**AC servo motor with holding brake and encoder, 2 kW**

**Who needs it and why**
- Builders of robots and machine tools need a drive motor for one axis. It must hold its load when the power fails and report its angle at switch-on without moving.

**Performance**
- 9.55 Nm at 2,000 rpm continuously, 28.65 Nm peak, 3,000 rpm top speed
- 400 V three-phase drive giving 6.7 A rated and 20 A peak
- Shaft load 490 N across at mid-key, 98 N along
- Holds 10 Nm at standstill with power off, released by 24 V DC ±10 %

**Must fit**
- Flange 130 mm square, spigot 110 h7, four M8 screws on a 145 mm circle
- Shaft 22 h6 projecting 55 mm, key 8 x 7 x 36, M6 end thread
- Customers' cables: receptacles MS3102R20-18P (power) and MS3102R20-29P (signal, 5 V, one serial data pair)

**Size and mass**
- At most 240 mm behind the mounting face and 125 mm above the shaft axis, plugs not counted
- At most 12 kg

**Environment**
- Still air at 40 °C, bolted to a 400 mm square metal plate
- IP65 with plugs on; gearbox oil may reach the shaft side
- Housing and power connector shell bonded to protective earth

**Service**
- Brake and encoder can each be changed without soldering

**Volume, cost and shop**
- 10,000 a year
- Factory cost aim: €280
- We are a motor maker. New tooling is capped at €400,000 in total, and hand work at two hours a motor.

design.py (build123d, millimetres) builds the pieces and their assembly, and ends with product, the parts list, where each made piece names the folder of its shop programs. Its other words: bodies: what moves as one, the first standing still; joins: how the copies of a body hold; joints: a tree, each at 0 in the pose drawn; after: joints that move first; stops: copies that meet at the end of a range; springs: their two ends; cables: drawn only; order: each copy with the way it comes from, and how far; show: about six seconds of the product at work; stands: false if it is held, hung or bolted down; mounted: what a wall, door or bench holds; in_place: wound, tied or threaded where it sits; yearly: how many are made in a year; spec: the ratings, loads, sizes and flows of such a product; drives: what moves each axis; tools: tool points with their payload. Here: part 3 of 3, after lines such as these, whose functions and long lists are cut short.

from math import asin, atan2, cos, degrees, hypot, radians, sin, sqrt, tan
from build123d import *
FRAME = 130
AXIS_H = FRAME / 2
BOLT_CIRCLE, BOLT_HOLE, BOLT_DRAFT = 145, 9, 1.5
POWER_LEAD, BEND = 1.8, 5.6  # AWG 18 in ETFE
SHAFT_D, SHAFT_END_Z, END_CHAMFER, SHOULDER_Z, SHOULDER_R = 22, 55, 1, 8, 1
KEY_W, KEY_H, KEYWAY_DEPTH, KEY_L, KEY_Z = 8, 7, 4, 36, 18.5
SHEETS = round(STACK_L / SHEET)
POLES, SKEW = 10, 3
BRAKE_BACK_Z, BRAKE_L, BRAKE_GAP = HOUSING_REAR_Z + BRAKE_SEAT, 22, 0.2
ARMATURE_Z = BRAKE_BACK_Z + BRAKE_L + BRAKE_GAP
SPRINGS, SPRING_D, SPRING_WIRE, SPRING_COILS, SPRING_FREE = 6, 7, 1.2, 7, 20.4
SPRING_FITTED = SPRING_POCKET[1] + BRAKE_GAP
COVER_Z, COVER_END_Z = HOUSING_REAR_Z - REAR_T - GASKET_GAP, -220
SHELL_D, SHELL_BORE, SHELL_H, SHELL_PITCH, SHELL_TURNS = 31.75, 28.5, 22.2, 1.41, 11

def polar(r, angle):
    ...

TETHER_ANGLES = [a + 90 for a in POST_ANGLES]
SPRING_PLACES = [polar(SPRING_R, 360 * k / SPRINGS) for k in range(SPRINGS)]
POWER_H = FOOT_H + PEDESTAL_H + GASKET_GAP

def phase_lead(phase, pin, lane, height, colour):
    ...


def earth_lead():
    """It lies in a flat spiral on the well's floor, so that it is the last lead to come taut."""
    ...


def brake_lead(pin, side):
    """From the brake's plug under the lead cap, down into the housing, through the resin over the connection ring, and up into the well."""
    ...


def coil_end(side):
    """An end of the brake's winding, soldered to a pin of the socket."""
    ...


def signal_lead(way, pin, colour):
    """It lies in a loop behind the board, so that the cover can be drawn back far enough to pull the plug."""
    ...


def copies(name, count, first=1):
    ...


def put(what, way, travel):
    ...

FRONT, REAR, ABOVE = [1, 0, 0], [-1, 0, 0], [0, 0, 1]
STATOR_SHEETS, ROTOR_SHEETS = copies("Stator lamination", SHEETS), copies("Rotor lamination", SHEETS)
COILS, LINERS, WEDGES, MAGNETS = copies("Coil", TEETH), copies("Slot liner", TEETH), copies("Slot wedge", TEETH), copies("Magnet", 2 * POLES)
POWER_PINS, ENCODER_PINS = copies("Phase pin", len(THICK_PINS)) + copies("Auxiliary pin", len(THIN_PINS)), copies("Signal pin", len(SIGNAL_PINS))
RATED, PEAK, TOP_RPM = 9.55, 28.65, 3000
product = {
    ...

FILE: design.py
    "joins": [
        # Each insulated sheet is glued to the next as it is stacked, which makes each core one block; the stator's goes into the heated housing
        *[[a, b, "glue"] for core in (STATOR_SHEETS, ROTOR_SHEETS) for a, b in zip(core, core[1:])],
        *[[sheet, "Housing-1", "press"] for sheet in STATOR_SHEETS],
        *[[part, "Shaft-1", "press"] for part in (*ROTOR_SHEETS, *copies("Balance ring", 2), "Front bearing inner ring-1", "Rear bearing inner ring-1", "Key-1", "Hub key-1")],
        # The keys are gripped by their flanks only, and the circlips are spread with pliers
        *[[clip, "Shaft-1", "snap"] for clip in ("Bearing circlip-1", "Hub circlip-1")],
        # Each magnet is glued to all the sheets under it, and the band to all magnets; one of each is named
        *[[magnet, ROTOR_SHEETS[SHEETS // 4 + k // POLES * SHEETS // 2], "glue"] for k, magnet in enumerate(MAGNETS)],
        ["Magnet band-1", "Magnet-1", "glue"],
        # The wound stack is impregnated under vacuum, which bonds liners, wedges, insulators and coils; the film itself is left undrawn
        ["End insulator-1", STATOR_SHEETS[0], "glue"], ["End insulator-2", STATOR_SHEETS[-1], "glue"],
        *[[wedge, liner, "glue"] for wedge, liner in zip(WEDGES, LINERS)],
        *[[f"{end} potting-1", part, "glue"] for k, end in enumerate(("Front", "Rear"), 1) for part in ("Housing-1", f"End insulator-{k}")],
        *[[coil, "End insulator-2", "tie"] for coil in COILS],
        *[[coil, "Connection ring-1", "solder"] for coil in COILS],
        ["Oil seal-1", "Front shield-1", "press"],
        ["Brake coil-1", "Brake bobbin-1", "tie"], ["Brake resin-1", "Brake body-1", "glue"], ["Brake resin-1", "Brake bobbin-1", "glue"],
        ["Brake socket-1", "Brake bobbin-1", "glue"], ["Brake socket-1", "Brake resin-1", "glue"],
        *[[ring, "Encoder body-1", "glue"] for ring in copies("Encoder bearing outer ring", 2)],
        *[[ring, "Encoder hub-1", "glue"] for ring in copies("Encoder bearing inner ring", 2)],
        ["Code disc-1", "Encoder hub-1", "glue"],  # centred by its tracks before the glue sets
        ["Signal socket-1", "Encoder board-1", "solder"],
        *[[f"{name} plug-1", f"{name} socket-1", "press"] for name in ("Signal", "Brake")],  # each plug also has a latch
        # Each receptacle is bought complete; here its shell, insert and pins are named and put together singly
        ["Power insert-1", "Receptacle shell-1", "press"], ["Signal insert-1", "Receptacle shell-2", "press"],
        *[[pin, "Power insert-1", "press"] for pin in POWER_PINS], *[[pin, "Signal insert-1", "press"] for pin in ENCODER_PINS],
        *[[f"{name} grommet-1", "Housing-1", "press"] for name in ("Phase", "Brake")],
        ["Label-1", "Housing-1", "glue"],
    ],
    "joints": [
        {"name": "shaft", "type": "hinge", "on": "frame", "moves": "rotor", "at": [0, 0, AXIS_H], "axis": FRONT, "after": {"brake": BRAKE_GAP}},
        # The brake coil draws the armature back, and the springs shut it
        {"name": "brake", "type": "slide", "on": "frame", "moves": "armature", "at": [ARMATURE_Z, 0, AXIS_H], "axis": REAR, "range": [0, BRAKE_GAP]},
    ],
    "stops": [{"joint": "brake", "at": 0, "between": ["Armature-1", "Friction disc-1"]}, {"joint": "brake", "at": BRAKE_GAP, "between": ["Armature-1", "Brake body-1"]}],
    "springs": [{"copy": f"Brake spring-{k + 1}", "from": ["frame", [ARMATURE_Z - SPRING_FITTED, x, y + AXIS_H]], "to": ["armature", [ARMATURE_Z, x, y + AXIS_H]]}
                for k, (x, y) in enumerate(SPRING_PLACES)],
    "drives": [{"joint": "shaft", "by": ["Coil-1", "Magnet-1"], "rated": RATED, "peak": PEAK, "speed": 6 * TOP_RPM, "brake": True}],
    "tools": [{"on": "Shaft-1", "at": [KEY_Z + KEY_L / 2, 0, AXIS_H], "payload_kg": 50}],
    # Supply rails, all from the servo drive's cabinet, which holds the breaker, the fuses and the overload cut-out, and whose contactor, stop button
    # and safe torque off cut the phases:
    #   400 V three-phase, 6.7 A rated and 20 A peak: power pins F, I, B, three leads of 0.82 mm2, connection ring, four coils a phase in star
    #   protective earth: power pin E, 0.82 mm2, ring lug between two serrated washers, under a screw of its own in the housing
    #     serrated washers under eight screws in bare threads carry it on through the paint to the pedestal and the receptacle's shell
    #   24 V DC, 0.8 A, from the brake relay: power pins G and H, two leads of 0.2 mm2, keyed plug under the lead cap, socket, brake coil
    #   5 V DC, 0.1 A: signal pins S and R, keyed plug, encoder board; RS-485 data at 2.5 Mbit/s on A and B, shield on L
    "cables": [
        phase_lead("U", "F", -9, 6.5, "red"), phase_lead("V", "I", -2 * BEND, 7.9, "white"), phase_lead("W", "B", 9, 5.1, "black"),
        earth_lead(), brake_lead("G", 1), brake_lead("H", -1), coil_end(-1), coil_end(1),
        signal_lead(1, "B", "white"), signal_lead(2, "A", "blue"), signal_lead(3, "L", "grey"), signal_lead(4, "S", "red"), signal_lead(5, "R", "black"),
    ],
    "order": [
        {"group": "stator", "steps": [
            {"put": STATOR_SHEETS[:1]}, *[put(sheet, REAR, 2) for sheet in STATOR_SHEETS[1:]],
            put(LINERS, REAR, 94), put("End insulator-1", FRONT, 10), put("End insulator-2", REAR, 10),
            {"put": COILS, "in_place": "wound"}, put(WEDGES, REAR, 99)]},
        # The retainer is screwed down on the bench; the shaft is then pressed in against a sleeve on the inner ring, through the seal's empty seat
        {"group": "front shield", "steps": [
            {"put": ["Front shield-1"]}, put(["Front bearing inner ring-1", "Front bearing outer ring-1"], REAR, 25), put("Bearing retainer-1", REAR, 10),
            put(copies("Retainer screw", 3), REAR, 20), put("Front O-ring-1", REAR, 10)]},
        {"group": "rotor core", "steps": [{"put": ROTOR_SHEETS[:1]}, *[put(sheet, REAR, 2) for sheet in ROTOR_SHEETS[1:]]]},
        {"group": "rotor", "steps": [
            {"put": ["Shaft-1"]}, put("Balance ring-1", REAR, 174), put("@rotor core", REAR, 169), put("Balance ring-2", REAR, 85),
            *[put(magnet, [0, *polar(1, 90 - SKEW * (k // POLES) - 360 * k / POLES)], 10) for k, magnet in enumerate(MAGNETS)],
            {"put": ["Magnet band-1"], "in_place": "wound"},
            put("Hub key-1", ABOVE, 10), put("Brake hub-1", REAR, 75), put("Hub circlip-1", REAR, 55), put(["Rear bearing inner ring-1", "Rear bearing outer ring-1"], REAR, 40),
            put("@front shield", FRONT, 85), put("Bearing circlip-1", FRONT, 65), put("Oil seal-1", FRONT, 60)]},
        # A toothed mandrel centres the disc while the brake is closed; spacers graded in steps of 0.02 set the gap
        {"group": "brake", "steps": [
            {"put": ["Brake bobbin-1"]}, {"put": ["Brake coil-1"], "in_place": "wound"}, put("Brake socket-1", REAR, 20), put("Brake body-1", REAR, 20),
            {"put": ["Brake resin-1"], "in_place": "poured"},
            put(copies("Brake spring", SPRINGS), FRONT, 20), put(copies("Brake spacer", 3), FRONT, 10), put("Armature-1", FRONT, 15), put("Friction disc-1", FRONT, 10),
            put("Counter plate-1", FRONT, 10), put(copies("Counter plate screw", 3), FRONT, 25)]},
        {"group": "rear shield", "steps": [
            {"put": ["Rear shield-1"]}, put("Rear O-ring-1", FRONT, 10), put("Wave spring-1", FRONT, 25), put("@brake", FRONT, 15),
            put(copies("Brake screw seal", 3), REAR, 20), put(copies("Brake screw", 3), REAR, 20)]},
        # The outer rings are glued first, one on the lip and one flush with the floor of the disc's room. The front inner ring is then glued to the hub
        # under a weight of 20 N toward the hub's shoulder, and cured at 80 C, so that the pair has no play at its working heat
        {"group": "encoder", "steps": [
            {"put": ["Encoder body-1"]}, *[put([f"Encoder bearing inner ring-{k}", f"Encoder bearing outer ring-{k}"], REAR, 20) for k in (1, 2)],
            put("Encoder hub-1", REAR, 25), put("Code disc-1", REAR, 10), put("Encoder board-1", REAR, 10), put("Signal socket-1", REAR, 10), put(copies("Board screw", 3), REAR, 10),
            put("Tether-1", FRONT, 20), *[put(f"Tether screw-{k}", [0, *polar(1, a)], 10) for k, a in enumerate(TETHER_ANGLES, 1)]]},

        {"group": "power receptacle", "steps": [{"put": ["Receptacle shell-1"]}, put("Power insert-1", [0, 0, -1], 20), put(POWER_PINS, [0, 0, -1], 35)]},
        {"group": "signal receptacle", "steps": [{"put": ["Receptacle shell-2"]}, put("Signal insert-1", [0, 0, -1], 20), put(ENCODER_PINS, [0, 0, -1], 35)]},
        {"group": "cover", "steps": [
            {"put": ["Encoder cover-1"]}, put("Receptacle gasket-2", ABOVE, 10), put("@signal receptacle", ABOVE, 20), put(copies("Receptacle screw", 4, 5), ABOVE, 35)]},
        # When the housing has cooled, the leads are fed in through their grommet and soldered to the ring from the open end; then both ends are potted on a mandrel
        {"put": ["Housing-1"]}, put("@stator", REAR, 149), put("Phase grommet-1", ABOVE, 10), put("Connection ring-1", REAR, 45),
        {"put": ["Front potting-1", "Rear potting-1"], "in_place": "poured"}, put("Brake grommet-1", ABOVE, 10),
        put("@rotor", FRONT, 184), put(copies("Front screw", 4), FRONT, 40),
        # The bearing enters its seat 7 mm before the disc meets the hub, and the shaft is turned until the teeth drop in
        put("@rear shield", REAR, 70), put(copies("Rear screw", 4), REAR, 40), put("Brake plug-1", ABOVE, 20),
        put("Pedestal gasket-1", ABOVE, 10), put("Pedestal-1", ABOVE, 10), put(copies("Bonding washer", 4), ABOVE, 30), put(copies("Pedestal screw", 4), ABOVE, 30),
        put("Lead cap-1", ABOVE, 30), put(copies("Cap screw seal", 2), ABOVE, 10), put(copies("Cap screw", 2), ABOVE, 20),
        put("Earth washer-1", ABOVE, 30), put("Earth lug-1", ABOVE, 30), put("Earth washer-2", ABOVE, 30), put("Earth screw-1", ABOVE, 35),
        put("Receptacle gasket-1", ABOVE, 10), put("@power receptacle", ABOVE, 20), put(copies("Bonding washer", 4, 5), ABOVE, 25), put(copies("Receptacle screw", 4), ABOVE, 35),
        # With the hub clamped, a direct current aligns the rotor, and the encoder stores that angle as its zero
        put("@encoder", REAR, 25), put(copies("Post screw", 2), REAR, 30), put("Hub washer-1", REAR, 10), put("Hub screw-1", REAR, 25),
        put("Cover gasket-1", REAR, 45), put("Signal plug-1", REAR, 10), put("@cover", REAR, 45), put(copies("Cover screw seal", 4), REAR, 50), put(copies("Cover screw", 4), REAR, 60),
        put("Key-1", ABOVE, 10), put("Label-1", ABOVE, 10),
    ],
    "show": [{"move": {"brake": BRAKE_GAP}, "seconds": 0.3}, {"move": {"shaft": 90}, "seconds": 0.7}, {"move": {"shaft": -90}, "seconds": 1},
             {"move": {"shaft": 1080}, "seconds": 2.7}, {"move": {"shaft": 720}, "seconds": 1}, {"move": {"brake": 0}, "seconds": 0.3}],
    "stands": False,
    "mounted": ["Front shield-1"],
    "spec": {
        "size": [SHAFT_END_Z - COVER_END_Z, FRAME, AXIS_H + POWER_H + SHELL_H], "grams": 10800, "volts": 400, "watts": 2000, "ip": 65,
        "mates": [["Front shield-1", f"PCD {BOLT_CIRCLE}"], ["Shaft-1", "M6"]],
        "loads": [{"on": "Shaft-1", "newtons": 490, "way": [0, 0, -1], "at": [KEY_Z + KEY_L / 2, 0, AXIS_H]}, {"on": "Shaft-1", "newtons": 98, "way": REAR, "at": [SHAFT_END_Z, 0, AXIS_H]},
                  {"joint": "shaft", "newton_metres": PEAK}],
    },
}
